Subject: Test socket for our 56-pad chips

Hello,

Our repair and programming benches handle loose QFN56 chips, and soldering each one down just to flash or check it wastes chips and time. We need a clamshell test socket on a small breakout board, 10,000 a year.

The chips follow JEDEC MO-220: 8.0 ±0.1 mm square, 0.8 to 1.0 mm thick, 56 pads at 0.5 mm pitch and 0.18 to 0.30 mm wide, with a grounded pad in the middle. Every pad must connect wherever the chip lies within its tolerance. Signals are 5 V logic, with up to 0.3 A on a pad. Chips go in and out with tweezers.

Our four leads each end in a 2 x 8 plug for 0.64 mm square pins on a 2.54 mm grid. The plugs are 14 mm tall and 5.1 mm deep, and stay on while the lid is used. Each lead serves one side of the chip, plus ground.

The board stands loose on a bench, or on four M3 pillars, 5 mm tall, on a 50.5 mm square. Keep everything within 65 x 65 mm, and within 50 mm above the fixture plate at any lid angle. It often hangs by its leads, so no more than 30 g.

One finger should shut it and one finger should open it, with 15 N at most. The lid should then stand open by itself at 90° or more. People will knock the open lid; it should take 10 N at its edge.

We run some checks warm or cold, from -30 to 90 °C. We expect 10,000 closings. Dirt gets in, so the contact area must be easy to reach with a brush and alcohol, without unsoldering anything.

Regards,
Test equipment purchasing

**Design reasoning**

Heights count from the board's upper face. The hinge is at the rear.

## What the chip and the finger demand

- Pads are as narrow as 0.18 mm, so pocket, contacts and their guide must line up within tenths of a millimetre.
- Thickness varies by 0.2 mm, which the lid must absorb.
- There are 57 contacts. At 0.15 N each they push back with 57 × 0.15 = 8.6 N, and the lid must press harder.
- A finger has 15 N to overcome that, the latch and friction.
- Plugs on the headers reach 2.54 + 14 = 16.5 mm, so the finger works above that height.

## Choices that set the layout

| Question | Chosen | Alternative, and why it loses |
|---|---|---|
| Contact | Flat stamped spring with soldered tail | Spring probes: 57 small assemblies a socket, landing on the board at 0.5 mm pitch |
| Spring form | Three stages of twin beams | One cantilever of the same length: it tilts 1.5 × 0.25/3.92 = 0.096 rad and moves the tip, 1.4 mm above, by 0.13 mm; the opening leaves 0.14, so almost nothing remains for tolerances |
| Tails | Three staggered rows | One row: 0.5 mm holes at 0.5 mm pitch would touch |
| Pressing the chip | Sprung plate | Fixed pad: set for the thickest chip, it leaves the thinnest 0.2 mm short of a 0.25 mm stroke |
| Release | Rocker pushed rearward at its top | Button pressed down: the finger holds the lid shut while releasing it |
| Pocket | Separate clip-on frame | Pocket in the contact block: the brush must work down a 1.6 mm deep well |
| Headers | One on each side | Two pairs on two sides: half the tracks must turn a corner |

## A contact that stays upright

The contact is 0.15 mm beryllium copper with beams 0.15 mm wide and 3.92 mm long. Its tip stands 0.25 mm proud. The chip pushes it down until the chip lands on the guide plate, a hard stop that protects the spring. The tip wipes about 0.06 mm inward.

At an estimated 0.15 N, each beam bends at (0.15 × 3.92/4)/(0.15³/6) = 261 MPa. With pull and corner peaks I expect about 390 MPa, against a yield of 720.

The beams' resistance is about 3.4 × 10⁻⁵ Ω·mm × 3 × 3.92/(2 × 0.0225 mm²) = 9 mΩ, or 0.8 mW at 0.3 A.

Tails leave 0.7, 1.95 and 3.2 mm outward of the tip. The nearest holes are then 1.35 mm apart, centre to centre.

## Keeping pad over tip

The pocket is 8.12 mm. The smallest chip can shift 0.11 mm, and a tip 0.02 mm in its opening: 0.13 mm. A 0.25 mm pad is lost at 0.125 + 0.075 = 0.20 mm, and a 0.18 mm pad at 0.165 mm. Two tight pegs therefore centre the frame directly on the guide plate. Reliefs 4.6 mm wide, reaching 1.29 mm beyond the pocket on each side, admit tweezers.

## Pressing 0.8 and 1.0 mm chips alike

Four springs of 1.86 N/mm, preloaded by 1.0 mm, push the plate. With the lid latched, chips lift it 0.56 to 0.76 mm: 4 × 1.86 × 1.56 = 11.6 N, up to 13.1 N. Both exceed 8.6 N. The springs stand in one row, so the pad can rock flat onto the chip.

## Shutting, holding, letting go

The finger presses a bar on the lid whose ribs stand 0.8 mm above the latch, so shutting doesn't push the latch open. At full travel the springs give 14.5 N, and the bar needs 14.5 × 11.6/17.7 = 9.5 N. With the claws' ramps and friction I expect 12 N.

The claws catch by 0.7 mm. Ten degrees of latch travel moves them 8.1 × sin 10° = 1.4 mm, so they come free.

Latched, the claws carry about 7.5 N. As they come free, after 5°, the latch spring resists with 4.9 × 4.0 = 19.6 N·mm. A level push 7.1 mm above the latch pin also lifts the lid against the claws, adding 0.63 of itself to their load. At a friction of 0.3 it needs (19.6 + 0.3 × 7.5 × 8.1)/(7.1 − 0.3 × 0.63 × 8.1) = 7 N.

A torsion spring raises the lid to 100°, where its weight lies behind the pin. Heels on the lid then meet two ribs standing on the board. A 10 N knock 23 mm from the pin puts 10 × 23/6.5 = 35 N on them.

## Pieces and how they are made

| Piece | Material | Process, and what it asks |
|---|---|---|
| Board, 56.5 mm square | FR4, 1.6 mm | Etched, drilled, routed |
| Base, lid, latch | PPS-GF40 | Injection moulded; draft, cored walls, side cores for pin bores |
| Locating frame | PPS-GF40 | Injection moulded; close pegs and pocket |
| Guide plate, contact retainer | PEEK | Precision moulded; low ribs, flared slots, funnels |
| Pressure plate | PEI | Injection moulded; windows under the hooks |
| 57 contacts | Beryllium copper, gold finish | Progressive die; 570,000 a year carries the tool |
| Hinge and latch pins | Stainless 304 | Cut from drawn wire, pointed, knurled at one end |
| Lid, pad and latch springs | Stainless spring steel 301 | Coiled from wire |

Die-cast zinc for base, lid and latch would weigh four times as much as PPS and break the 30 g limit.

Bought: four 2 x 8 headers, four 1.6 x 8 thread-forming screws and four push-in nylon feet.

## Assembled upside down

1. Solder the headers and wash the board.
2. Fit pad springs, pressure plate, latch spring, latch and latch pin to the lid. Join lid, torsion spring and base with the hinge pin.
3. Lay the guide plate face down and drop in the contacts. Lower the retainer over the tails; its funnels line them up.
4. Add base and board. The guide plate's pegs reach 0.7 mm further than the tails, so they enter the board first.
5. Drive the screws from under the board, solder the tails, push in the feet, turn over and snap on the frame.

## Check against the brief

The model that follows still lacks the sprung pocket and the board's tracks named below, which hold up its release.

| Target | Verdict |
|---|---|
| Every pad connects | Met at nominal sizes. Missed by about 0.03 mm on the narrowest pad if smallest chip, moulding limits and loosest pegs coincide (0.19 against 0.165). The frame needs a spring that holds the chip against two walls, 4.0 mm from the centre: 0.19 − 0.11 + 0.05 = 0.13 mm. Its force, room for tweezers, and whether the 0.165 − 0.13 = 0.035 mm left covers pads set off-centre on the chip, must be worked out |
| Chips 8.0 ±0.1 mm | Met, but the largest chip has no play in a pocket at its lower limit of 8.10; in the sprung pocket, the sides facing the two walls must stand more than 8.1 − 4.0 = 4.1 mm from the centre |
| 0.8 to 1.0 mm thick | Met if the contacts' estimated 8.6 N holds: the springs give 11.6 to 13.1 N. The contacts' force must be measured on samples before release |
| 0.3 A | 0.8 mW in the beams; contact resistance to be tested |
| One side and ground on each lead | The pins suffice: 2 × 8 = 16 for 14 pads and ground. The board's tracks aren't in the model yet and must be drawn |
| Plugs stay on | To be tested: the open lid clears the rear plug by 0.25 mm at nominal sizes, but the hinge's play of 0.1 mm each way can use up most of that. If they touch, the rear header must move outward, where the board has room |
| M3 on 50.5 mm | Met: 3.2 mm holes |
| 65 x 65 mm | Met: the open lid leans 1.3 mm past the board's edge, which makes 56.5 + 1.3 = 57.8 mm |
| 50 mm high | Met: 42.8 mm on pillars, at the worst lid angle |
| 30 g | Met on estimate: 26 g |
| Shut with 15 N | About 12 N; to be tested |
| Open with 15 N | On pillars, to be tested: 7 N at a friction of 0.3, but (19.6 + 0.6 × 7.5 × 8.1)/(7.1 − 0.6 × 0.63 × 8.1) = 14 N at 0.6, close to 15. With button and press bar 2 mm lower, a level push would need about 22 N there. Missed with one finger loose on a bench: the board weighs 0.026 × 9.8 = 0.25 N and slides away from a 7 N push, so a thumb must hold the press bar from behind. This stays open: the release must be changed to work without a level push, or the buyer must agree to the thumb, which is still to be asked |
| Stands open at 90° or more | Met: 100° |
| 10 N on the open lid | To be tested |
| -30 to 90 °C | Materials suit -40 to 105 °C; contact force when warm to be tested |
| 10,000 closings | To be tested |
| Cleaning | Met: the frame unclips |

Loose on a bench, the board would stand on its live header tails, which reach 1.4 mm below it. Four push-in nylon feet in the M3 holes, 3 mm tall, hold them 1.6 mm clear; they come out for the pillars.

Two more limits remain. The open lid leans over the rear header, so that lead is plugged in with the lid shut and led rearward. Worn contacts are soldered in, so the whole socket is replaced.

design.py (build123d, millimetres) builds the pieces and their assembly, and ends with product, the parts list, where each made piece names the folder of its shop programs. Its other words: bodies: what moves as one, the first standing still; joins: how the copies of a body hold; joints: a tree, each at 0 in the pose drawn; after: joints that move first; holds_by: the pair that keeps a setting, or hand, or load; flexible: thin and springy; stops: copies that meet at the end of a range; springs: their two ends; order: each copy with the way it comes from, and how far; show: about six seconds of the product at work; yearly: how many are made in a year; spec: the ratings, loads, sizes and flows of such a product; tolerances: datums, sizes and fits that matter, by piece.

FILE: design.py
"""Clamshell test socket for a QFN56 chip, 8 x 8 mm at 0.5 mm pitch, on its breakout board."""
from math import cos, degrees, radians, sin, tan

from build123d import *


DRAFT, CUT, STANDING = 0.5, Mode.SUBTRACT, (Align.CENTER, Align.CENTER, Align.MIN)
SIDES = (0, 90, 180, 270)  # front, right, rear, left

# Chip face: JEDEC MO-220 QFN56, 8.0 +-0.1 square, 0.8 to 1.0 thick, pads 0.25 x 0.4; pocket and openings need moulding to +-0.02 from the frame's pegs
PITCH, PADS, PAD_ROW, POCKET = 0.5, 14, 3.8, 8.12

# Board for four M3 screws; each header has 0.64 square pins at 2.54 and takes plugs of its own
BOARD, BOARD_T, BOARD_R = 56.5, 1.6, 3
MOUNT_SPAN, MOUNT_D = 50.5, 3.2
GRID, COLUMNS, HEADER_AT, HEADER_HOLE = 2.54, 8, 23.5, 1.0
POST, POST_FREE, POST_TAIL = 0.64, 6, 3
STAND_H, STAND_D, STAND_STEM, STAND_BARB = 3, 5.5, 2.9, 3.6  # feet in the M3 holes keep the live tails off the bench
PEGS, PEG_HOLE, TAIL_HOLE = [(-8.25, -5.2), (8.25, -5.2)], 1.5, 0.5

# Base; all heights count from the board's top
BASE_X, FRONT, REAR, FRONT_TOP, REAR_TOP = 11.6, -11.4, 13.2, 10.3, 11
FOOT, FOOT_X, FOOT_Y = 0.5, 6.1, 9.2
LEDGE_Y, LEDGE_Z, NOTCH_Y, NOTCH_Z, LUG_X = -10.3, 9.2, 4.2, 8, 7.5
THRUST_X, THRUST_Y, THRUST_Z = 7.15, (10.2, 12.9), 10.65
WELL_X, WELL_Y, BAY_X, BAY_Y, LUG_R = 10.2, (-7.45, 8.3), 8, (-9.25, 9.9), 0.6
CATCH_X, CATCH_Y, CATCH_Z, RAMP_Y, NICHE_Y, NICHE_Z = 8.75, -9.85, 7.65, -7.9, -8.3, 3.6
EJECTOR_D, LUG_PADS = 2, [(-9.4, 10.5), (9.4, 10.5)]
WELL_Z, LEG_SEAT_X, LEG_SEAT_Z = 2.5, 3.4, 4.3
BASE_CORES, BASE_CORE_Y = [((8.4, 10.4), 6.8), ((4.4, 7.2), 4.7), (3.4, 3.2)], (10.9, 12.1)
SCREW_X, SCREW_Y, SCREW_D, SCREW_L, SCREW_HOLE, STANDOFF_D = 5.6, 7, 1.6, 8, 1.9, 3.6

# Guide plate and contact retainer
SEAT_Z, OPENING, SPARE, OPENING_ROWS, CENTRE_D = 9.4, 0.36, 0.22, range(4, 21, 2), 0.8
TONGUE_X, TONGUE_Y, KEY_Y, KEY_R = 5.65, -10, -9.55, 1
WALL, FLANGE_T, ARM_W, BANK_W, BANK_L, CORE_W = 1.1, 1.2, 4.9, 4, 8.35, 5.6
RETAINER_TOP, RIB_Z, PILOT_D, CLIP_ROOT, PEG_D, PEG_Z = 5.5, 5.55, 1.3, 5.8, 1.44, -2.9
SLOT_MOUTH, SLOT_W, OPENING_W, RIB_H, FUNNEL, FUNNEL_Z = 0.4, 0.28, 0.19, 0.7, 0.8, 3.1

# Locating frame
FRAME_X, FRAME_Y, FRAME_CORNER, FRAME_TOP = 9.7, 9.1, 2.55, 11
MOUTH, LEAD_IN, RELIEF_W, RELIEF_L, INDEX_Y = 9.4, 30, 4.6, 10.7, 3.55
CLIP_X, CLIP_Y, CLIP_Z, CLIP_LEDGE, WINDOW_W, WINDOW_L = 8.25, 5.85, 10.15, 0.45, 1.2, 1.7
LABEL_X, LABEL_Y, SCALLOP_X = 3.55, (-8.7, -7.15), (3.6, 5.4)

# Contacts: three stages of twin beams keep the tip upright; it wipes inward and presses a seated chip with 0.15 N
STRIP, TIP, TAIL, PRELOAD, STROKE, WIPE = 0.15, 0.22, 0.3, 0.03, 0.25, 0.06
STAGES, BEAM, BEAM_GAP, STAGE_GAP, YOKE, REACH = 3, 0.15, 0.2, 0.28, 0.33, 4.5
TAILS, TAIL_Z = {"A": 0.7, "B": 1.95, "C": 3.2}, -2.2  # staggered outward from the tip

# Hinge
HINGE_Y, HINGE_Z, OPEN = 11.6, 9.3, 100
PIN_D, PIN_FIT, PIN_FREE = 1.5, 1.56, 1.7
PIN_X, KNURL_D, KNURL_L = 11.25, 1.63, 2.5  # a straight knurl at one end holds each pin
HEEL_Z, STOP_X, STOP_L = 16.4, (4.4, 6.9), 1.2  # the open lid's stop
KNUCKLE_X = (4.05, 7.05)
KNUCKLE_R = 2.1  # the eye is thickest behind the pin, where the stop loads it
WIRE, COIL_R, COIL_PITCH, COIL_TURNS, COIL_X = 0.4, 1.1, 0.48, 12, -2.1
BASE_LEG, BASE_LEG_LEAN = 4.5, 20
LID_LEG, LID_LEG_LEAN, KINK_R = 2.5, 25, 1

# Lid and pressure plate, as they lie when shut
LID_X, LID_FRONT, LID_REAR, LID_GAP_Y, LID_Z = 11.55, -7.4, 9.95, 8.8, 11.7
EAR_X, EAR_Z = 8.1, (14.4, 20.8)
LID_TOP, EAR_SLOPE_Y = 17, (-8, -6)  # the open lid clears 14 mm jumper housings on the rear header
PRESS_X, PRESS_REAR, PRESS_Z, PRESS_CORE_X, PRESS_CORE_D = 5.5, -4.2, 24, 3.55, 2  # the bar by which the lid is pressed shut
LID_CORE_X, LID_CORE_Y = (5, 9), (7.4, 8.9)  # a full wall behind the pocket
PLATE_X, PLATE_Y, PLATE_TOP, PLATE_KEY_R = 10.4, 6.4, 12.7, 0.75
PAD, PAD_Z, VENT_D, PRY_X, PRY_Y, PLATE_LABEL_X = 7.3, 9.45, 1, 2.6, -6, (5.8, 7.4)
HOOK_X, HOOK_Y = (6, 9), 4.65
HOOK_Z, HOOK_TOP, HOOK_T, BARB, PLATE_TRAVEL = 16.4, 17, 1.05, 0.5, 1.1
SPRING_D, SPRING_WIRE, SPRING_L, SPIGOT_D = 3.2, 0.35, 3.5, 2.2
CEILING, SPRING_X = 15.2, (4.3, 7.8)  # springs in one row let the pad rock flat onto the chip
SPRING_TOP, SPIGOT_L = PLATE_TOP + SPRING_L, (SPRING_L - PLATE_TRAVEL) / 2

# Latch, as it lies when shut
LATCH_TOP, SHOULDER_Z, DIMPLE_Z, DIMPLE_D, DIMPLE_H, PIP_D = 23.4, 13.9, 17.2, 2.1, 0.6, 0.9
CLAW_X, CLAW_Z, CLAW_T, CLAW_ROOT, LATCH_HEEL = 8.9, 6.1, 1.25, 10.8, 11.7
LATCH_CORES, LATCH_PAD_SPAN = [((5, 7.9), (-10.2, -8.6)), ((5.5, 7.9), (-10.6, -8.6))], 5.4
PIVOT_Y, PIVOT_Z, EYE_R, HUB_Z, BUTTON_Y = -9.5, 15.4, 1.75, (16.3, 17.5), -9.4  # a rocker: its upper front face is pushed rearward
BITE, OVERTRAVEL, RELEASE = 0.7, 0.35, 10
LATCH_SPRING_D, LATCH_SPRING_WIRE, LATCH_SPRING_L, LATCH_SPRING_Y, LATCH_SPRING_Z = 3, 0.4, 4.5, -9.85, 19.4
HOLLOW_X, HOLLOW_Y, HOLLOW_Z = 4, -10.2, (12.5, 13.7)


def spans(size):
    """One size is a half width; two limits give a mirrored pair."""
    return [size, (-size[1], -size[0])] if isinstance(size, tuple) else [(-size, size)]


def block(x, y, z, mode=Mode.ADD, angle=DRAFT, r=0):
    """A rectangular boss or pocket with corner radius r, symmetric in x, drafted so that it narrows from z[0] to z[1]."""
    y0, y1 = spans(y)[0]
    for x0, x1 in spans(x):
        with BuildPart() as feature:
            with BuildSketch(Plane.XY.offset(z[0])) as plan:
                with Locations(((x0 + x1) / 2, (y0 + y1) / 2)):
                    Rectangle(x1 - x0, y1 - y0)
                if r:
                    fillet(plan.vertices(), r)
            extrude(amount=z[1] - z[0])
            draft(feature.faces().filter_by(Plane.XY, reverse=True), Plane.XY.offset(z[0]), angle if z[1] > z[0] else -angle)
        add(feature.part, mode=mode)


def across(x, outline, mode=Mode.ADD):
    """A side outline of (y, z) points, extruded across x."""
    for x0, x1 in spans(x):
        with BuildSketch(Plane.YZ.offset(x0), mode=Mode.PRIVATE) as side:
            Polygon(*outline, align=None)
        extrude(side.sketch, x1 - x0, dir=(1, 0, 0), mode=mode)


def rounds(places, d, z, mode=Mode.ADD):
    """Upright pegs or holes from z[0] up to z[1]."""
    with Locations(*[(x, y, z[0]) for x, y in places]):
        Cylinder(d / 2, z[1] - z[0], align=STANDING, mode=mode)


def cross_round(y, z, d, x=BASE_X, mode=CUT):
    """A bore or boss along x."""
    for x0, x1 in spans(x):
        with Locations((x0, y, z)):
            Cylinder(d / 2, x1 - x0, rotation=(0, 90, 0), align=STANDING, mode=mode)


def front_round(x, z, d, y, mode=Mode.ADD):
    """A boss or hole from y[0] back to y[1]."""
    with Locations((x, y[0], z)):
        Cylinder(d / 2, y[1] - y[0], rotation=(-90, 0, 0), align=STANDING, mode=mode)


def corners(x, y):
    return [(-x, -y), (x, -y), (x, y), (-x, y)]


def row(count, pitch):
    return [(n - (count - 1) / 2) * pitch for n in range(count)]


def ring(count):
    """Pads of a chip with `count` a side, anticlockwise from the front left; each x axis points outward."""
    return [Rot(0, 0, side) * Location((x, (PADS - count) * PITCH / 2 - PAD_ROW), -90) for side in SIDES for x in row(count, PITCH)]


CONTACTS = [("ABC"[n % PADS % 3], place) for n, place in enumerate(ring(PADS))] + [("A", Rot(0, 0, 45))]  # the last meets the exposed pad
TAIL_PLACES = [place * Pos(TAILS[kind], 0) for kind, place in CONTACTS]
HEADERS = [Rot(0, 0, side) * Pos(0, -HEADER_AT) for side in SIDES]
SCREWS = corners(SCREW_X, SCREW_Y)
PAD_SPRINGS = [(way * x, 0) for way in (-1, 1) for x in SPRING_X]
SWING = Pos(0, HINGE_Y, HINGE_Z) * Rot(-OPEN, 0, 0) * Pos(0, -HINGE_Y, -HINGE_Z)

# Outlines and pockets that the tools share with the pieces
NICHE = [(NICHE_Y, CATCH_Z), (NICHE_Y, NICHE_Z), (FRONT - 1, NICHE_Z)]
OVERHANG = ((BAY_X - 0.25, FRAME_X), (-FRAME_Y, WELL_Y[0] + 0.25), (SEAT_Z, FRONT_TOP + 0.3))
CLIP_WINDOWS = [((CLIP_X - 0.8, FRAME_X + 1), y, (WELL_Z, CLIP_Z)) for y in spans((CLIP_Y + 0.3, FRAME_Y))]
GATE_ROOM = (1.5, (-BANK_L - 0.5, 0), (WELL_Z, WELL_Z + 1.7))  # takes the vestige of the retainer's gate
HOOK_WINDOWS = [(HOOK_X, y, (LID_Z, HOOK_Z)) for y in spans((HOOK_Y, PLATE_Y + 1))]
SPRING_POCKETS = ((SPRING_X[0] - SPRING_D / 2 - 0.2, SPRING_X[1] + SPRING_D / 2 + 0.2), SPRING_D / 2 + 0.2, (CEILING, SPRING_TOP))
CLAW_FACE = CATCH_Z - OVERTRAVEL
CLAW_RAMP = [(CATCH_Y - 0.05, CLAW_Z), (CATCH_Y + BITE, CLAW_FACE - 0.25)]
THROAT = [(CATCH_Y + BITE, CLAW_FACE), (FRONT + CLAW_T, CLAW_FACE), (FRONT + CLAW_T, CATCH_Z + 0.7), (LID_FRONT, LATCH_HEEL)]  # with a gusset
CLAW_GAP = (CLAW_X, (FRONT - 1, 0), (CLAW_ROOT, CLAW_Z))
CLAW_LEAD = (CLAW_X + 0.45, (FRONT - 1, LID_FRONT), (CLAW_Z, CLAW_FACE))
LATCH_RELIEF = [(FRONT, CLAW_ROOT), (LID_FRONT, LATCH_HEEL), (LID_FRONT, CLAW_ROOT)]
LATCH_BACK = [(LID_FRONT, PIVOT_Z - EYE_R - 0.25), (LID_FRONT - 0.1, HUB_Z[0]), (BUTTON_Y + 0.1, HUB_Z[1]), (BUTTON_Y, LATCH_TOP)]
PRESS_FRONT = PIVOT_Y + (BUTTON_Y - PIVOT_Y) * cos(radians(RELEASE)) + (LATCH_TOP - PIVOT_Z) * sin(radians(RELEASE))  # stops the released latch
PRESS_HOLES = [(x, LATCH_SPRING_Z, PRESS_CORE_D if x else LATCH_SPRING_D + 0.3, (FRONT, LATCH_SPRING_Y + LATCH_SPRING_L)) for x in row(3, PRESS_CORE_X)]
PRESS_HOLES += [(x, PRESS_Z - 1.9, PRESS_CORE_D - 0.2, PRESS_HOLES[0][3]) for x in row(2, 2 * PRESS_CORE_X)]  # core the bar's top
HEEL_Y = LID_REAR + 2 * KNUCKLE_R
ROOF_Z, FOOT_IN = SEAT_Z - WALL, 0.02 - OPENING / 2
BEAMS_TOP, BEAMS_X = ROOF_Z - 0.05, (FOOT_IN + 0.04 + YOKE, REACH - 0.04 - YOKE)
STAGE_Z = [BEAMS_TOP - BEAM - BEAM_GAP / 2 - n * (2 * BEAM + BEAM_GAP + STAGE_GAP) for n in range(STAGES)]
BEAM_SLOTS = [(*BEAMS_X, z, BEAM_GAP) for z in STAGE_Z]
STAGE_SLOTS = [(*((BEAMS_X[0], REACH + YOKE) if n % 2 else (FOOT_IN - YOKE, BEAMS_X[1])), z - BEAM - (BEAM_GAP + STAGE_GAP) / 2, STAGE_GAP) for n, z in enumerate(STAGE_Z)]
PIN_PROFILE = [(0, PIN_X), (KNURL_D / 2 - 0.15, PIN_X), (KNURL_D / 2, PIN_X - 0.15), (KNURL_D / 2, PIN_X - KNURL_L), (PIN_D / 2, PIN_X - KNURL_L - 0.2),
               (PIN_D / 2, 0.5 - PIN_X), (PIN_D / 2 - 0.25, -PIN_X), (0, -PIN_X)]
COIL_ANGLE = 360 * COIL_TURNS + BASE_LEG_LEAN - LID_LEG_LEAN - (OPEN - 90)
LID_LEG_RISE = (LID_Z - HINGE_Z - WIRE / 2 - KINK_R + (KINK_R - COIL_R) * cos(radians(LID_LEG_LEAN))) / sin(radians(LID_LEG_LEAN))


def make_board():
    with BuildPart() as board:
        with BuildSketch():
            RectangleRounded(BOARD, BOARD, BOARD_R)
            with GridLocations(MOUNT_SPAN, MOUNT_SPAN, 2, 2):
                Circle(MOUNT_D / 2, mode=CUT)
            with Locations(*HEADERS), GridLocations(GRID, GRID, COLUMNS, 2):
                Circle(HEADER_HOLE / 2, mode=CUT)
            with Locations(*TAIL_PLACES):
                Circle(TAIL_HOLE / 2, mode=CUT)
            with Locations(*PEGS):
                Circle(PEG_HOLE / 2, mode=CUT)
            with Locations(*SCREWS):
                Circle(SCREW_HOLE / 2, mode=CUT)
        extrude(amount=BOARD_T)
    return board.part


def make_base():
    near, far = [(SWING * Pos(0, HEEL_Y - (z - LID_Z) * tan(radians(DRAFT)), z)).position for z in (HEEL_Z - STOP_L, HEEL_Z)]
    lean = radians(BASE_LEG_LEAN)
    leg_seat = [(HINGE_Y + (COIL_R + WIRE / 2) / cos(lean) - (HINGE_Z - z) * tan(lean), z) for z in (LEG_SEAT_Z, HINGE_Z)]
    with BuildPart() as base:
        block(BASE_X, (FRONT, REAR), (FOOT, REAR_TOP))
        fillet(base.edges().group_by(Axis.Z)[-1].sort_by(Axis.Y)[-1], 1)
        for y in ((FRONT, -FOOT_Y), (FOOT_Y, REAR)):
            block((FOOT_X, BASE_X), y, (FOOT, 0))
        # stepped front, finger notches, and the gap between the hinge lugs
        block(BASE_X + 1, (FRONT - 1, 0), (REAR_TOP, FRONT_TOP), CUT)
        block(BASE_X + 1, (FRONT - 1, LEDGE_Y), (REAR_TOP, LEDGE_Z), CUT)
        block(TONGUE_X + 0.2, (FRONT - 1, 0), (REAR_TOP, LEDGE_Z), CUT)
        block(BASE_X + 1, NOTCH_Y, (REAR_TOP, NOTCH_Z), CUT)
        block(LUG_X, (0, REAR + 1), (REAR_TOP, near.Z), CUT)
        block((THRUST_X, LUG_X + 0.1), THRUST_Y, (near.Z, THRUST_Z))  # pads on the lugs locate the lid sideways
        # two ribs, standing on the board, stop the open lid well away from its pin
        block(STOP_X, (HINGE_Y, far.Y), (FOOT, near.Z))
        block(STOP_X, (near.Y, far.Y), (FOOT, 0))
        across(STOP_X, [(near.Y, near.Z), (far.Y, far.Z), (far.Y, near.Z)], CUT)
        # well for the guide plate, with its keyway
        block(WELL_X, WELL_Y, (REAR_TOP, WELL_Z), CUT, r=0.3)
        block(BAY_X, BAY_Y, (REAR_TOP, WELL_Z), CUT, r=0.3)
        fillet([base.edges().sort_by_distance((x, WELL_Y[1], NOTCH_Z))[0] for x in (-BAY_X, BAY_X)], LUG_R)  # the lugs clear the frame's corners
        block(TONGUE_X + 0.2, (TONGUE_Y - 0.15, 0), (REAR_TOP, WELL_Z), CUT)
        with Locations((0, KEY_Y, WELL_Z)):
            Cone(KEY_R + 0.1, KEY_R + 0.2, REAR_TOP - WELL_Z, align=STANDING, mode=CUT)
        # ramped catches for the latch's claws
        across((CATCH_X, BASE_X + 1), [(RAMP_Y, FRONT_TOP), (CATCH_Y, CATCH_Z + 0.2), (CATCH_Y, CATCH_Z), *NICHE, (FRONT - 1, FRONT_TOP)], CUT)
        cross_round(HINGE_Y, HINGE_Z, PIN_FIT)
        rounds(LUG_PADS, EJECTOR_D, (REAR_TOP - 0.1, REAR_TOP), CUT)
        # seat of the lid spring's leg, window for the tails, standoffs and holes for screws and pegs, and coring
        across(LEG_SEAT_X, [*leg_seat, (0, HINGE_Z), (0, LEG_SEAT_Z)], CUT)
        block(BANK_W - 0.4, BANK_L - 0.9, (WELL_Z, FOOT), CUT, r=0.3)
        block(BANK_L - 0.9, BANK_W - 0.4, (WELL_Z, FOOT), CUT, r=0.3)
        rounds(SCREWS, STANDOFF_D, (0, FOOT))
        rounds(SCREWS, SCREW_HOLE, (0, WELL_Z), CUT)
        rounds(PEGS, PEG_D + 0.16, (0, WELL_Z), CUT)
        for x, top in BASE_CORES:
            block(x, BASE_CORE_Y, (0, top), CUT, r=0.4)
    return base.part


def frame_outline():
    with BuildSketch() as outline:
        Rectangle(2 * FRAME_X, 2 * FRAME_Y)
        chamfer(outline.vertices(), FRAME_CORNER)
    return outline.sketch


def centre_cores():  # two pockets beside the rib that carries the centre contact
    with BuildSketch() as cores:
        Rectangle(CORE_W, CORE_W)
        Rectangle(2 * CORE_W, 1.6, rotation=45, mode=CUT)
        chamfer(cores.vertices(), 0.5)
    return cores.sketch


def contact_slot():  # narrows without a step from its flared mouth to the tip's opening
    side = [(SLOT_MOUTH / 2, RIB_Z), (SLOT_W / 2, RIB_Z + 0.2), (OPENING_W / 2, SEAT_Z)]
    with BuildPart() as slot:
        with BuildSketch(Plane.YZ.offset(-OPENING / 2)):
            Polygon(*side, *[(-y, z) for y, z in side[::-1]], align=None)
        extrude(amount=OPENING / 2 + REACH + 0.02)
        with Locations((OPENING / 2, 0, ROOF_Z)):
            Box(REACH, PITCH, WALL, align=(Align.MIN, Align.CENTER, Align.MIN), mode=CUT)
    return slot.part


def make_guide_plate():
    slot, cores = contact_slot(), centre_cores()
    with BuildPart() as guide:
        with BuildSketch(Plane.XY.offset(WELL_Z)):
            add(frame_outline())
        extrude(amount=FLANGE_T, taper=DRAFT)
        # a cross-shaped roof over the four banks of contacts, with tongue, key and screw bosses
        block(FRAME_X, ARM_W, (WELL_Z, SEAT_Z))
        block(ARM_W, FRAME_Y, (WELL_Z, SEAT_Z))
        block(TONGUE_X, (TONGUE_Y, -BANK_L), (WELL_Z, SEAT_Z))
        with BuildSketch(Plane.XY.offset(WELL_Z)):
            with Locations((0, KEY_Y)):
                Circle(KEY_R)
            with Locations(*SCREWS):
                Circle(SCREW_D)
        extrude(amount=SEAT_Z - WELL_Z, taper=DRAFT)
        with Locations((0.7 - FRAME_X, INDEX_Y, SEAT_Z)):  # key in the frame's index notch
            Box(1.1, 0.9, 0.9, align=STANDING)
        for y in spans((BANK_W, CLIP_Y)):  # snap hooks for the frame: root, post, undercut and lead-in
            block((CLIP_X - 0.7, CLIP_X + 0.7), y, (WELL_Z, CLIP_ROOT))
        for y in spans((CLIP_Y - 0.35, CLIP_Y + 0.8)):
            block((CLIP_X - 0.55, CLIP_X + 0.55), y, (WELL_Z, FRAME_TOP - 0.1))
        for way, window in zip((1, -1), CLIP_WINDOWS):
            block(*window, CUT)
            across(window[0], [(way * (CLIP_Y + 0.2), FRAME_TOP), (way * (CLIP_Y + 0.85), FRAME_TOP), (way * (CLIP_Y + 0.85), CLIP_Z)], CUT)
        # room for the retainer with its lead-in, coring, and two pegs that enter the board ahead of the tails
        for x, y in ((BANK_L, BANK_W), (BANK_W, BANK_L)):
            block(x, y, (WELL_Z, RIB_Z), CUT)
            block(x + 0.15, y + 0.15, (WELL_Z, FUNNEL_Z), CUT, LEAD_IN)
        block(*GATE_ROOM, CUT)
        extrude(Pos(0, 0, RIB_Z) * cores, ROOF_Z - RIB_Z, taper=DRAFT, mode=CUT)
        rounds(PEGS, PEG_D, (PEG_Z, WELL_Z))
        chamfer(guide.edges().group_by(Axis.Z)[0], 0.25)
        rounds(SCREWS, PILOT_D, (WELL_Z, SEAT_Z), CUT)
        rounds([(0, 0)], CENTRE_D, (SEAT_Z - 0.3, SEAT_Z), CUT)
        # each contact has a slot of its own; ribs part it from its neighbours up both ends and along the roof
        with Locations(*[place for _, place in CONTACTS]):
            add(slot, mode=CUT)
        with BuildSketch(Plane.XY.offset(RIB_Z)), PolarLocations(PAD_ROW + (FOOT_IN + REACH) / 2, len(SIDES)):
            Rectangle(REACH - FOOT_IN - 2 * RIB_H, PADS * PITCH)
        extrude(amount=ROOF_Z - RIB_H - RIB_Z, taper=DRAFT, mode=CUT)
        with Locations((0, 0, SEAT_Z - 0.25)), Locations(*[place for count in OPENING_ROWS if count != PADS for place in ring(count)]):
            Box(SPARE, SPARE, WALL, align=STANDING, mode=CUT)  # the unused places of the grid stay blind
    return guide.part


def make_retainer():
    cores = centre_cores()
    with BuildPart() as funnel:  # gathers a tail and aims it at its hole in the board
        for z, size in ((WELL_Z, (TAIL + 0.08, STRIP + 0.06)), (FUNNEL_Z, (TAIL + 0.1, STRIP + 0.08)), (RETAINER_TOP, (FUNNEL, FUNNEL))):
            with BuildSketch(Plane.XY.offset(z)):
                Rectangle(*size)
        loft(ruled=True)
    with BuildPart() as retainer:
        block(BANK_L - 0.1, BANK_W - 0.03, (WELL_Z, RETAINER_TOP))
        block(BANK_W - 0.03, BANK_L - 0.1, (WELL_Z, RETAINER_TOP))
        extrude(Pos(0, 0, RETAINER_TOP) * cores, WELL_Z + WALL - RETAINER_TOP, taper=DRAFT, mode=CUT)
        with Locations(*TAIL_PLACES):
            add(funnel.part, mode=CUT)
    return retainer.part


def make_contact(kind):
    inner, outer, shoulder, top = (WIPE - TIP) / 2, (WIPE + TIP) / 2, ROOF_Z + PRELOAD, SEAT_Z + STROKE + PRELOAD
    with BuildPart() as contact:
        with BuildSketch(Plane.XZ) as flat:
            # the foot fits the slot's length; the spring narrows above it, up to shoulder and tip
            Polygon((FOOT_IN, RETAINER_TOP), (REACH, RETAINER_TOP), (REACH + FOOT_IN - inner, BEAMS_TOP), (outer + 0.35, BEAMS_TOP),
                    (outer + 0.2, shoulder), (outer, shoulder), (outer, top), (inner, top), (inner, BEAMS_TOP), align=None)
            fillet(flat.vertices().group_by(Axis.Y)[-1], STRIP / 2)
            for x0, x1, z, width in BEAM_SLOTS + STAGE_SLOTS:
                with Locations(((x0 + x1) / 2, z)):
                    SlotOverall(x1 - x0, width, mode=CUT)
            with Locations((TAILS[kind], TAIL_Z)):
                SlotOverall(RETAINER_TOP - TAIL_Z + TAIL, TAIL, rotation=90, align=(Align.MIN, Align.CENTER))
        extrude(amount=STRIP / 2, both=True)
    return contact.part


def make_frame():
    with BuildPart() as frame:
        with BuildSketch(Plane.XY.offset(SEAT_Z)):
            add(frame_outline())
            Rectangle(POCKET, POCKET, mode=CUT)
            Rectangle(RELIEF_W, RELIEF_L, mode=CUT)  # room for tweezers
            Rectangle(RELIEF_L, RELIEF_W, mode=CUT)
            with GridLocations(POCKET, POCKET, 2, 2):  # frees the chip's corners
                Circle(0.35, mode=CUT)
            with Locations((-FRAME_X, INDEX_Y)):
                SlotOverall(3, WINDOW_W, mode=CUT)
            with Locations(*corners(CLIP_X, CLIP_Y - CLIP_LEDGE / 2)):  # windows, each with a ledge for its hook
                Rectangle(WINDOW_W, WINDOW_L - CLIP_LEDGE, mode=CUT)
        extrude(amount=FRAME_TOP - SEAT_Z)
        with BuildSketch(Plane.XY.offset(CLIP_Z - 0.05)), Locations(*corners(CLIP_X, CLIP_Y)):
            Rectangle(WINDOW_W, WINDOW_L)
        extrude(amount=FRAME_TOP - SEAT_Z, mode=CUT)
        block(MOUTH / 2, MOUTH / 2, (FRAME_TOP, SEAT_Z), CUT, LEAD_IN)
        block(*OVERHANG, CUT)  # the front corners overhang the base
        block(LABEL_X, LABEL_Y, (FRAME_TOP, FRAME_TOP - 0.3), CUT)
        across(SCALLOP_X, [(FRAME_Y - 0.6, FRAME_TOP), (FRAME_Y, FRAME_TOP), (FRAME_Y, FRAME_TOP - 0.3)], CUT)
        rounds(SCREWS[::2], PILOT_D + 0.02, (SEAT_Z - 1.5, SEAT_Z))  # tight pegs centre the pocket on the openings
        chamfer(frame.edges().group_by(Axis.Z)[0], 0.15)
    return frame.part


def make_lid():
    inner, outer = KNUCKLE_X
    with BuildPart() as lid:
        block(LID_X, (FRONT - 1, REAR + 1), (LID_Z, EAR_Z[1]))
        across(BASE_X, [(LID_FRONT, LID_Z), (LID_FRONT, EAR_Z[0]), (FRONT + 0.1, EAR_Z[0]), (FRONT + 0.2, EAR_Z[1]),
                        (EAR_SLOPE_Y[0], EAR_Z[1]), (EAR_SLOPE_Y[1], LID_TOP), (LID_REAR - 0.1, LID_TOP), (LID_REAR, LID_Z)], Mode.INTERSECT)
        fillet([edge for edge in lid.edges().filter_by(Axis.X, reverse=True) if edge.center().Z > LID_TOP - 0.1], 0.5)
        # room for the latch to turn between the ears
        block(EAR_X + 0.1, (FRONT - 1, LID_FRONT), (EAR_Z[1], LID_Z), CUT)
        block(EAR_X + 0.1, (FRONT - 1, 0), (EAR_Z[1], LID_TOP), CUT)
        cross_round(PIVOT_Y, PIVOT_Z, 2 * EYE_R, (EAR_X + 0.1, LID_X - 0.1), Mode.ADD)
        # the ribbed press bar stands above the latch and holds its spring
        block(PRESS_X, (PRESS_FRONT - 0.2, PRESS_REAR), (LID_Z, PRESS_Z))
        across(EAR_X, [(FRONT, LID_Z), (LID_FRONT, LID_Z), (LID_FRONT, LID_Z + 1), (LID_FRONT + 0.25, LID_TOP), (PRESS_FRONT, LID_TOP + 0.3), (PRESS_FRONT, PRESS_Z), (FRONT, PRESS_Z)], CUT)
        fillet(lid.edges().group_by(Axis.Z)[-1], 0.4)
        for y in row(3, 1):
            middle = (PRESS_FRONT + PRESS_REAR) / 2 + y
            block(PRESS_X - 1, (middle - 0.3, middle + 0.3), (PRESS_Z, PRESS_Z + 0.2), angle=30)
        for hole in PRESS_HOLES:
            front_round(*hole, CUT)
        block((WELL_X, LID_X), (LID_FRONT, -PLATE_Y - 0.15), (LID_Z, FRONT_TOP))  # feet that stop the shut lid
        # knuckles, whose heels stop the open lid
        with BuildSketch(Plane.YZ.offset(inner), Plane.YZ.offset(-outer)), Locations((LID_REAR + KNUCKLE_R, HINGE_Z)):
            Circle(KNUCKLE_R)
            Rectangle(2 * KNUCKLE_R, LID_Z - HINGE_Z, align=(Align.CENTER, Align.MIN))
        extrude(amount=outer - inner)
        block(KNUCKLE_X, (PLATE_Y, HEEL_Y), (LID_Z, LID_TOP))
        across(BASE_X, [(HEEL_Y, HEEL_Z), (HEEL_Y, LID_TOP), (LID_REAR - 0.1, LID_TOP)], CUT)
        block(inner, (LID_GAP_Y, HEEL_Y + 1), (LID_Z, LID_TOP), CUT, -DRAFT)
        # pocket, key, spring spigots and hook windows for the pressure plate
        block(PLATE_X + 0.15, PLATE_Y + 0.15, (LID_Z, CEILING), CUT, r=0.4)
        with Locations((-PLATE_X - 0.1, 0, LID_Z)):
            Cone(PLATE_KEY_R, PLATE_KEY_R + 0.05, CEILING - LID_Z, align=STANDING)
        block(*SPRING_POCKETS, CUT, r=1.2)
        rounds(PAD_SPRINGS, SPIGOT_D, (SPRING_TOP - SPIGOT_L, SPRING_TOP))
        for outside, floor in ((HOOK_Y + 0.15, CEILING), (HOOK_Y + BARB + 0.25, HOOK_Z)):
            for y in spans((HOOK_Y - HOOK_T - BARB, outside)):
                block(HOOK_X, y, (LID_TOP, floor), CUT)
        block(LID_CORE_X, LID_CORE_Y, (LID_Z, CEILING), CUT, r=0.25)
        rounds([(0, 0)], 2 * VENT_D, (CEILING, LID_TOP), CUT)
        cross_round(HINGE_Y, HINGE_Z, PIN_FREE)
        cross_round(PIVOT_Y, PIVOT_Z, PIN_FIT)
    return lid.part


def make_pressure_plate():
    with BuildPart() as plate:
        block(PLATE_X, PLATE_Y, (LID_Z, PLATE_TOP), r=0.3)
        with BuildSketch(Plane.XY.offset(PAD_Z)):
            RectangleRounded(PAD, PAD, 0.4)
        extrude(amount=LID_Z - PAD_Z)
        fillet(plate.faces().filter_by(Axis.Z).sort_by(Axis.Z)[1].inner_wires()[0].edges(), 0.25)
        chamfer(plate.edges().group_by(Axis.Z)[0], 0.3)  # clears the tips in an empty socket
        block(PAD / 2 - WALL, PAD / 2 - WALL, (PLATE_TOP, PAD_Z + WALL), CUT, r=0.5)  # coring
        rounds([(0, 0)], VENT_D, (PAD_Z, PLATE_TOP), CUT)
        rounds([(-PLATE_X - 0.1, 0)], 2 * PLATE_KEY_R + 0.4, (LID_Z, PLATE_TOP), CUT)
        rounds(PAD_SPRINGS, SPIGOT_D, (PLATE_TOP, PLATE_TOP + SPIGOT_L))
        for y in spans((HOOK_Y - HOOK_T, HOOK_Y + BARB)):  # snap hooks: post, undercut and lead-in
            block((HOOK_X[0] + 0.2, HOOK_X[1] - 0.2), y, (LID_Z, HOOK_TOP))
        for way, window in zip((1, -1), HOOK_WINDOWS):
            block(*window, CUT)
            across(HOOK_X, [(way * HOOK_Y, HOOK_TOP), (way * (HOOK_Y + BARB), HOOK_TOP), (way * (HOOK_Y + BARB), HOOK_Z + 0.1)], CUT)
        block(PRY_X, (-PLATE_Y - 1, PRY_Y), (PLATE_TOP, LID_Z), CUT)
        with Locations((sum(PLATE_LABEL_X) / 2, 0, LID_Z)):
            Box(PLATE_LABEL_X[1] - PLATE_LABEL_X[0], PLATE_Y, 0.1, align=STANDING, mode=CUT)
    return plate.part


def latch_hollow(reach):  # cores the latch from behind
    with BuildPart() as hollow:
        with BuildSketch(Plane.XZ.offset(-HOLLOW_Y)), Locations((0, sum(HOLLOW_Z) / 2)):
            RectangleRounded(2 * HOLLOW_X, HOLLOW_Z[1] - HOLLOW_Z[0], 0.4)
        extrude(amount=HOLLOW_Y - reach)
        draft(hollow.faces().filter_by(Plane.XZ, reverse=True), Plane.XZ.offset(-HOLLOW_Y), 2 * DRAFT)
    return hollow.part


def make_latch():
    with BuildPart() as latch:
        # claws, shoulders, and the body with its upright button
        block(BASE_X, (FRONT, 0), (CLAW_Z, SHOULDER_Z))
        block(EAR_X, (FRONT, 0), (CLAW_Z, LATCH_TOP))
        across(BASE_X, [*CLAW_RAMP, *THROAT, *LATCH_BACK, (1, LATCH_TOP), (1, CLAW_Z)], CUT)
        across((EAR_X - 0.05, BASE_X), [LATCH_BACK[0], (LID_FRONT, SHOULDER_Z), (PIVOT_Y - 1.3, SHOULDER_Z), (PIVOT_Y - 0.7, LATCH_BACK[0][1])], CUT)  # room for the ears' eyes
        block(*CLAW_GAP, CUT, -DRAFT)
        across(CLAW_X, LATCH_RELIEF, CUT)  # clears the frame as the latch turns
        block(*CLAW_LEAD, CUT, LEAD_IN)  # centres the claws on the base
        for x, y in LATCH_CORES:
            block(x, y, (CLAW_ROOT, SHOULDER_Z - 0.9), CUT)
        add(latch_hollow(LID_FRONT + 1), mode=CUT)
        with BuildSketch(Plane((0, PIVOT_Y, (CLAW_ROOT + LATCH_HEEL) / 2 + 0.1), (1, 0, 0), (0, CLAW_ROOT - LATCH_HEEL, LID_FRONT - FRONT))):
            with GridLocations(LATCH_PAD_SPAN, 0, 2, 1):
                Circle(EJECTOR_D / 2)
        extrude(amount=1, dir=(0, 0, -1), mode=CUT)
        block(LATCH_SPRING_D / 2 + 0.15, (LATCH_SPRING_Y - 0.04, 0), (LATCH_TOP, LATCH_SPRING_Z - LATCH_SPRING_D / 2 - 0.2), CUT)  # the spring's seat
        cross_round(PIVOT_Y, PIVOT_Z, PIN_FREE)
        front_round(0, DIMPLE_Z, DIMPLE_D, (FRONT, FRONT + DIMPLE_H), CUT)  # round recess with a pip
        front_round(0, DIMPLE_Z, PIP_D, (FRONT + DIMPLE_H / 2, FRONT + DIMPLE_H))
    return latch.part


def make_pin():
    with BuildPart() as pin:
        with BuildSketch(Plane.XZ):
            Polygon(*PIN_PROFILE, align=None)
        revolve(axis=Axis.Z)
    return pin.part


def make_lid_spring():
    """Wound about z, from the leg on the base to the kinked leg under the lid."""
    end = Plane(Rot(0, 0, COIL_ANGLE) * Pos(COIL_R, 0, COIL_PITCH * COIL_ANGLE / 360))
    with BuildPart() as spring:
        with BuildLine() as coil:
            Helix(COIL_PITCH, end.origin.Z, COIL_R)
        with BuildLine(end) as leg:
            Line((0, 0), (0, LID_LEG_RISE))
            kink = CenterArc((-KINK_R, LID_LEG_RISE), KINK_R, 0, LID_LEG_LEAN)
            PolarLine(kink @ 1, LID_LEG, 90 + LID_LEG_LEAN)
        with BuildLine() as path:
            Line((COIL_R, -BASE_LEG), (COIL_R, 0))
            add([coil.edge().trim(n / COIL_TURNS, (n + 1) / COIL_TURNS) for n in range(COIL_TURNS)])
            add(leg.line)
        with BuildSketch(Plane((COIL_R, -BASE_LEG, 0), z_dir=(0, 1, 0))):
            Circle(WIRE / 2)
        sweep(path=path.wire(), transition=Transition.TRANSFORMED)
    return spring.part


def make_coil_spring(d, wire, length):  # the envelope of its coils as fitted
    with BuildPart() as spring:
        with BuildSketch():
            Circle(d / 2)
            Circle(d / 2 - wire, mode=CUT)
        extrude(amount=length)
    return spring.part


def make_screw():
    with BuildPart() as screw:
        with BuildSketch(Plane.XZ):
            Polygon((0, -SCREW_L), (0.15, -SCREW_L), (SCREW_D / 2, 1.3 - SCREW_L), (SCREW_D / 2, 0), (1.5, 0), (1.5, 0.8), (1.05, 1.33), (0, 1.33), align=None)
        revolve(axis=Axis.Z)
        with BuildSketch(Plane.XY.offset(0.6)):
            Rectangle(1.6, 0.4)
            Rectangle(0.4, 1.6)
        extrude(amount=1, mode=CUT)
    return screw.part


def make_foot():  # its split barb snaps through a mounting hole, from the board's lower face
    stem, barb, root = STAND_STEM / 2, STAND_BARB / 2, -STAND_H / 2
    with BuildPart() as foot:
        with BuildSketch(Plane.XZ):
            Polygon((0, -STAND_H), (STAND_D / 2, -STAND_H), (STAND_D / 2, 0), (barb + 0.3, 0), (barb + 0.3, root), (stem, root), (stem, BOARD_T - 0.1),
                    (barb, BOARD_T + 0.25), (barb, BOARD_T + 0.35), (1.2, BOARD_T + 1.3), (0, BOARD_T + 1.3), align=None)
        revolve(axis=Axis.Z)
        with BuildSketch(Plane.XY.offset(root)):
            Rectangle(2 * barb + 0.4, 0.6)
            Rectangle(0.6, 2 * barb + 0.4)
        extrude(amount=STAND_H + BOARD_T, mode=CUT)
    return foot.part


def make_header_bar():
    with BuildPart() as bar:
        with BuildSketch(mode=Mode.PRIVATE) as cell:
            Rectangle(GRID, 2 * GRID)
            chamfer(cell.vertices(), 0.45)
        with BuildSketch():
            with GridLocations(GRID, 0, COLUMNS, 1):
                add(cell.sketch)
            with GridLocations(GRID, GRID, COLUMNS, 2):
                Rectangle(POST, POST, mode=CUT)
        extrude(amount=GRID)
        Box(COLUMNS * GRID, 3.4, 0.8, mode=CUT)  # wash channel
        with Locations((0, 0, GRID)), GridLocations(GRID, 0, COLUMNS - 1, 1):  # break-off grooves
            Box(0.25, 2 * GRID, 0.25, rotation=(0, 45, 0), mode=CUT)
    return bar.part


def make_header_pins():
    with BuildPart() as pins:
        with BuildSketch(Plane.XY.offset(-POST_TAIL)), GridLocations(GRID, GRID, COLUMNS, 2):
            Rectangle(POST, POST)
        extrude(amount=POST_TAIL + GRID + POST_FREE)
        chamfer(pins.edges().filter_by(Plane.XY), 0.15)
    return pins.part


SOCKET = Pos(0, 0, STAND_H + BOARD_T)  # the board stands on its feet
OPENED = SOCKET * SWING
COIL_PLACE = SOCKET * Location((COIL_X, HINGE_Y, HINGE_Z), (0, 90, 90 - BASE_LEG_LEAN))

if __name__ == "__main__":
    contacts = {kind: make_contact(kind) for kind in TAILS}
    header_bar, header_pins, screw, foot, pin = make_header_bar(), make_header_pins(), make_screw(), make_foot(), make_pin()
    pad_spring = make_coil_spring(SPRING_D, SPRING_WIRE, SPRING_L)
    latch_spring = make_coil_spring(LATCH_SPRING_D, LATCH_SPRING_WIRE, LATCH_SPRING_L)
    assembly = Compound(children=[
        SOCKET * Pos(0, 0, -BOARD_T) * make_board(),  # Board-1
        *[SOCKET * place * header_bar for place in HEADERS],  # Header bar
        *[SOCKET * place * header_pins for place in HEADERS],  # Header pins
        SOCKET * make_base(),  # Base-1
        SOCKET * make_retainer(),  # Contact retainer-1
        *[SOCKET * place * contacts[kind] for kind, place in CONTACTS if kind == "A"],  # Contact A
        *[SOCKET * place * contacts[kind] for kind, place in CONTACTS if kind == "B"],  # Contact B
        *[SOCKET * place * contacts[kind] for kind, place in CONTACTS if kind == "C"],  # Contact C
        SOCKET * make_guide_plate(),  # Guide plate-1
        *[SOCKET * Location((x, y, -BOARD_T), (180, 0, 0)) * screw for x, y in SCREWS],  # Screw
        *[SOCKET * Pos(x, y, -BOARD_T) * foot for x, y in corners(MOUNT_SPAN / 2, MOUNT_SPAN / 2)],  # Foot
        SOCKET * make_frame(),  # Locating frame-1
        SOCKET * Location((0, HINGE_Y, HINGE_Z), (0, 90, 0)) * pin,  # Hinge pin-1
        COIL_PLACE * make_lid_spring(),  # Lid spring-1
        OPENED * make_lid(),  # Lid-1
        OPENED * make_pressure_plate(),  # Pressure plate-1
        *[OPENED * Pos(x, y, PLATE_TOP) * pad_spring for x, y in PAD_SPRINGS],  # Pad spring
        OPENED * make_latch(),  # Latch-1
        OPENED * Location((0, PIVOT_Y, PIVOT_Z), (0, 90, 0)) * pin,  # Latch pin-1
        OPENED * Location((0, LATCH_SPRING_Y, LATCH_SPRING_Z), (-90, 0, 0)) * latch_spring,  # Latch spring-1
    ])


def on_lid(x, y, z):
    return list((OPENED * Pos(x, y, z)).position)


def four(name):
    return [f"{name}-{n}" for n in (1, 2, 3, 4)]


UP, DOWN, SIDEWAYS = [0, 0, 1], [0, 0, -1], [1, 0, 0]
LID_UP = [0, sin(radians(OPEN)), cos(radians(OPEN))]
LID_DOWN, LID_AHEAD = [-v for v in LID_UP], [0, -cos(radians(OPEN)), sin(radians(OPEN))]
LATCHED = OPEN - degrees(OVERTRAVEL / (HINGE_Y - CATCH_Y))  # let go, the shut lid rises until the claws bear
CONTACT_NAMES = [f"Contact {kind}-{n + 1}" for kind in TAILS for n in range(sum(k == kind for k, _ in CONTACTS))]
BASE_LEG_TIP = list((COIL_PLACE * Pos(COIL_R, -BASE_LEG)).position)
CLOSE, KNURL_X = [-0.035, 0.03], PIN_X - KNURL_L / 2
FRAME_PEGS = [{"at": [x + PILOT_D / 2, y, SEAT_Z - 0.5], "size": CLOSE, "position": 0.11} for x, y in SCREWS[::2]]
FRAME_DATUMS = [[0, SCREW_Y, SEAT_Z], *[peg["at"] for peg in FRAME_PEGS]]
HEADER = "yellow breakaway header 2x8, 2.54 mm pitch, tinned, 3 A"
BLACK, NATURAL = "#2c2c32 plastic", "#d9c7a0 plastic"

product = {
    "name": "QFN56 clamshell test socket adapter",
    "yearly": 10000,
    "pieces": {
        "Board": {"folder": "board", "material": "FR4", "finish": "#d2bc1e plastic"},  # yellow solder mask, with tinned pads
        "Header bar": {"bought": HEADER, "material": "pa6 or pbt, glass-filled", "finish": "#f0cd32 plastic", "grams": 0.314},
        "Header pins": {"bought": HEADER, "material": "brass, tinned", "finish": "tin", "grams": 0.643},
        "Base": {"folder": "base", "material": "PPS-GF40", "finish": BLACK},
        "Contact retainer": {"folder": "retainer", "material": "PEEK", "finish": NATURAL},
        # the grade is mill-hardened C17460 HT, of high conductivity, which yields from 720 MPa
        **{f"Contact {kind}": {"folder": f"contact_{kind.lower()}", "material": "beryllium copper", "finish": "gold", "flexible": True} for kind in TAILS},
        "Guide plate": {"folder": "guide_plate", "material": "PEEK", "finish": NATURAL},
        "Screw": {"bought": f"TAPPING {SCREW_D}x{SCREW_L}"},
        "Foot": {"bought": f"push-in nylon foot, {STAND_H} mm tall, for a {MOUNT_D} mm hole in a {BOARD_T} mm board", "material": "pa66", "finish": BLACK, "grams": 0.08},
        "Locating frame": {"folder": "frame", "material": "PPS-GF40", "finish": BLACK},
        # both pins are of cold-drawn wire
        "Hinge pin": {"folder": "pin", "material": "stainless steel 304", "finish": "stainless steel"},
        "Latch pin": {"folder": "pin", "material": "stainless steel 304", "finish": "stainless steel"},
        "Lid spring": {"folder": "lid_spring", "material": "stainless spring steel 301", "finish": "stainless steel", "flexible": True},
        "Lid": {"folder": "lid", "material": "PPS-GF40", "finish": BLACK},
        "Pressure plate": {"folder": "pressure_plate", "material": "PEI", "finish": BLACK},
        "Pad spring": {"folder": "pad_spring", "material": "stainless spring steel 301", "finish": "stainless steel"},
        "Latch spring": {"folder": "latch_spring", "material": "stainless spring steel 301", "finish": "stainless steel"},
        "Latch": {"folder": "latch", "material": "PPS-GF40", "finish": BLACK},
    },
    "bodies": {"socket": ["Board-1", "Base-1"], "lid": ["Lid-1", "Latch pin-1", "Latch spring-1", *four("Pad spring")], "pad": ["Pressure plate-1"], "latch": ["Latch-1"]},
    "joins": [
        *[[name, "Board-1", "solder"] for name in four("Header pins") + CONTACT_NAMES],
        ["Locating frame-1", "Guide plate-1", "snap"],
        *[[name, "Board-1", "snap"] for name in four("Foot")],
        ["Pressure plate-1", "Lid-1", "snap"],  # the hooks only keep it captive, and it slides in the lid
        ["Hinge pin-1", "Base-1", "press"],
        ["Latch pin-1", "Lid-1", "press"],
    ],
    "joints": [
        # the latch is pushed only to open: on shutting by the press bar, the ramps turn it by themselves
        {"name": "lid", "type": "hinge", "on": "socket", "moves": "lid", "at": on_lid(0, HINGE_Y, HINGE_Z), "axis": [1, 0, 0], "range": [0, OPEN], "after": {"latch": RELEASE}, "holds_by": ["Latch-1", "Base-1"]},
        {"name": "latch", "type": "hinge", "on": "lid", "moves": "latch", "at": on_lid(0, PIVOT_Y, PIVOT_Z), "axis": [-1, 0, 0], "range": [0, RELEASE]},
        {"name": "pad", "type": "slide", "on": "lid", "moves": "pad", "at": on_lid(0, 0, LID_Z), "axis": LID_UP, "range": [0, PLATE_TRAVEL]},
    ],
    "stops": [
        {"joint": "lid", "at": 0, "between": ["Lid-1", "Base-1"]},
        {"joint": "lid", "at": OPEN, "between": ["Lid-1", "Base-1"]},
        {"joint": "latch", "at": 0, "between": ["Latch-1", "Lid-1"]},
        {"joint": "latch", "at": RELEASE, "between": ["Latch-1", "Lid-1"]},
        {"joint": "pad", "at": 0, "between": ["Pressure plate-1", "Lid-1"]},
        {"joint": "pad", "at": PLATE_TRAVEL, "between": ["Pressure plate-1", "Lid-1"]},
    ],
    "springs": [
        {"copy": "Lid spring-1", "from": ["socket", BASE_LEG_TIP], "to": ["lid", on_lid(COIL_X + COIL_PITCH * COIL_ANGLE / 360, 6.8, LID_Z - WIRE / 2)]},
        {"copy": "Latch spring-1", "from": ["lid", on_lid(0, LATCH_SPRING_Y + LATCH_SPRING_L, LATCH_SPRING_Z)], "to": ["latch", on_lid(0, LATCH_SPRING_Y, LATCH_SPRING_Z)]},
        *[{"copy": name, "from": ["lid", on_lid(x, y, SPRING_TOP)], "to": ["pad", on_lid(x, y, PLATE_TOP)]} for name, (x, y) in zip(four("Pad spring"), PAD_SPRINGS)],
    ],
    "order": [
        {"put": ["Board-1"]},
        *[{"put": [bar, pins], "from": UP, "travel": 10} for bar, pins in zip(four("Header bar"), four("Header pins"))],
        {"group": "socket", "steps": [  # stacked upside down, and kept so until the screws are in
            {"put": ["Guide plate-1"]},
            {"put": CONTACT_NAMES, "from": DOWN, "travel": 15},
            {"put": ["Contact retainer-1"], "from": DOWN, "travel": 12},
            {"group": "housing", "steps": [
                {"put": ["Base-1"]},
                {"group": "lid", "steps": [
                    {"put": ["Lid-1"]},
                    {"put": four("Pad spring"), "from": LID_DOWN, "travel": 12},
                    {"put": ["Pressure plate-1"], "from": LID_DOWN, "travel": 15},
                    {"put": ["Latch spring-1"], "from": LID_AHEAD, "travel": 10},
                    {"put": ["Latch-1"], "from": LID_AHEAD, "travel": 15},
                    {"put": ["Latch pin-1"], "from": SIDEWAYS, "travel": 25},
                ]},
                {"put": ["Lid spring-1"], "from": UP, "travel": 15},  # a fixture holds it until the hinge pin is through
                {"put": ["@lid"], "from": [0, 1, 0], "travel": 15},
                {"put": ["Hinge pin-1"], "from": SIDEWAYS, "travel": 25},
            ]},
            {"put": ["@housing"], "from": DOWN, "travel": 40},
        ]},
        {"put": ["@socket"], "from": UP, "travel": 15},
        {"put": four("Screw"), "from": DOWN, "travel": 12},
        {"put": four("Foot"), "from": DOWN, "travel": 10},
        {"put": ["Locating frame-1"], "from": UP, "travel": 25},
    ],
    "show": [
        {"move": {"lid": OPEN - 4.5}, "seconds": 1.5},
        {"move": {"lid": OPEN - 2, "latch": 5}, "seconds": 0.3},
        {"move": {"lid": OPEN}, "seconds": 0.2},
        {"move": {"latch": 0}, "seconds": 0.2},
        {"move": {"lid": LATCHED}, "seconds": 1.5},
        {"move": {"latch": RELEASE}, "seconds": 0.6},
        {"move": {"lid": 0}, "seconds": 1.2},
        {"move": {"latch": 0}, "seconds": 0.4},
    ],
    "tolerances": {  # the knurls grip their bores, and the pegs centre the pocket on the openings
        "Base": {"features": [{"at": [x, HINGE_Y, HINGE_Z], "size": CLOSE} for x in (-KNURL_X, KNURL_X)]},
        "Lid": {"features": [{"at": [x, PIVOT_Y, PIVOT_Z], "size": CLOSE} for x in (-KNURL_X, KNURL_X)]},
        **{name: {"features": [{"at": [KNURL_D / 2, 0, KNURL_X], "size": [-0.02, 0.005]}]} for name in ("Hinge pin", "Latch pin")},
        **{name: {"datums": FRAME_DATUMS, "features": FRAME_PEGS} for name in ("Guide plate", "Locating frame")},
    },
    "spec": {
        "size": [BOARD, 57.8, None], "grams": 26, "volts": 5, "range_c": [-40, 105],  # the open lid leans past the rear edge
        "mates": [["Locating frame-1", "QFN56 8x8 pocket, JEDEC MO-220"], ["Board-1", f"holes {MOUNT_SPAN}"],
                  *[[name, "2x8 header, 0.64 square on 2.54"] for name in four("Header pins")]],
        "loads": [{"joint": "lid", "newtons": 15}, {"joint": "latch", "newtons": 15}, {"on": "Guide plate-1", "newtons": 20, "way": DOWN, "at": [0, 0, STAND_H + BOARD_T + SEAT_Z]}],
    },
}
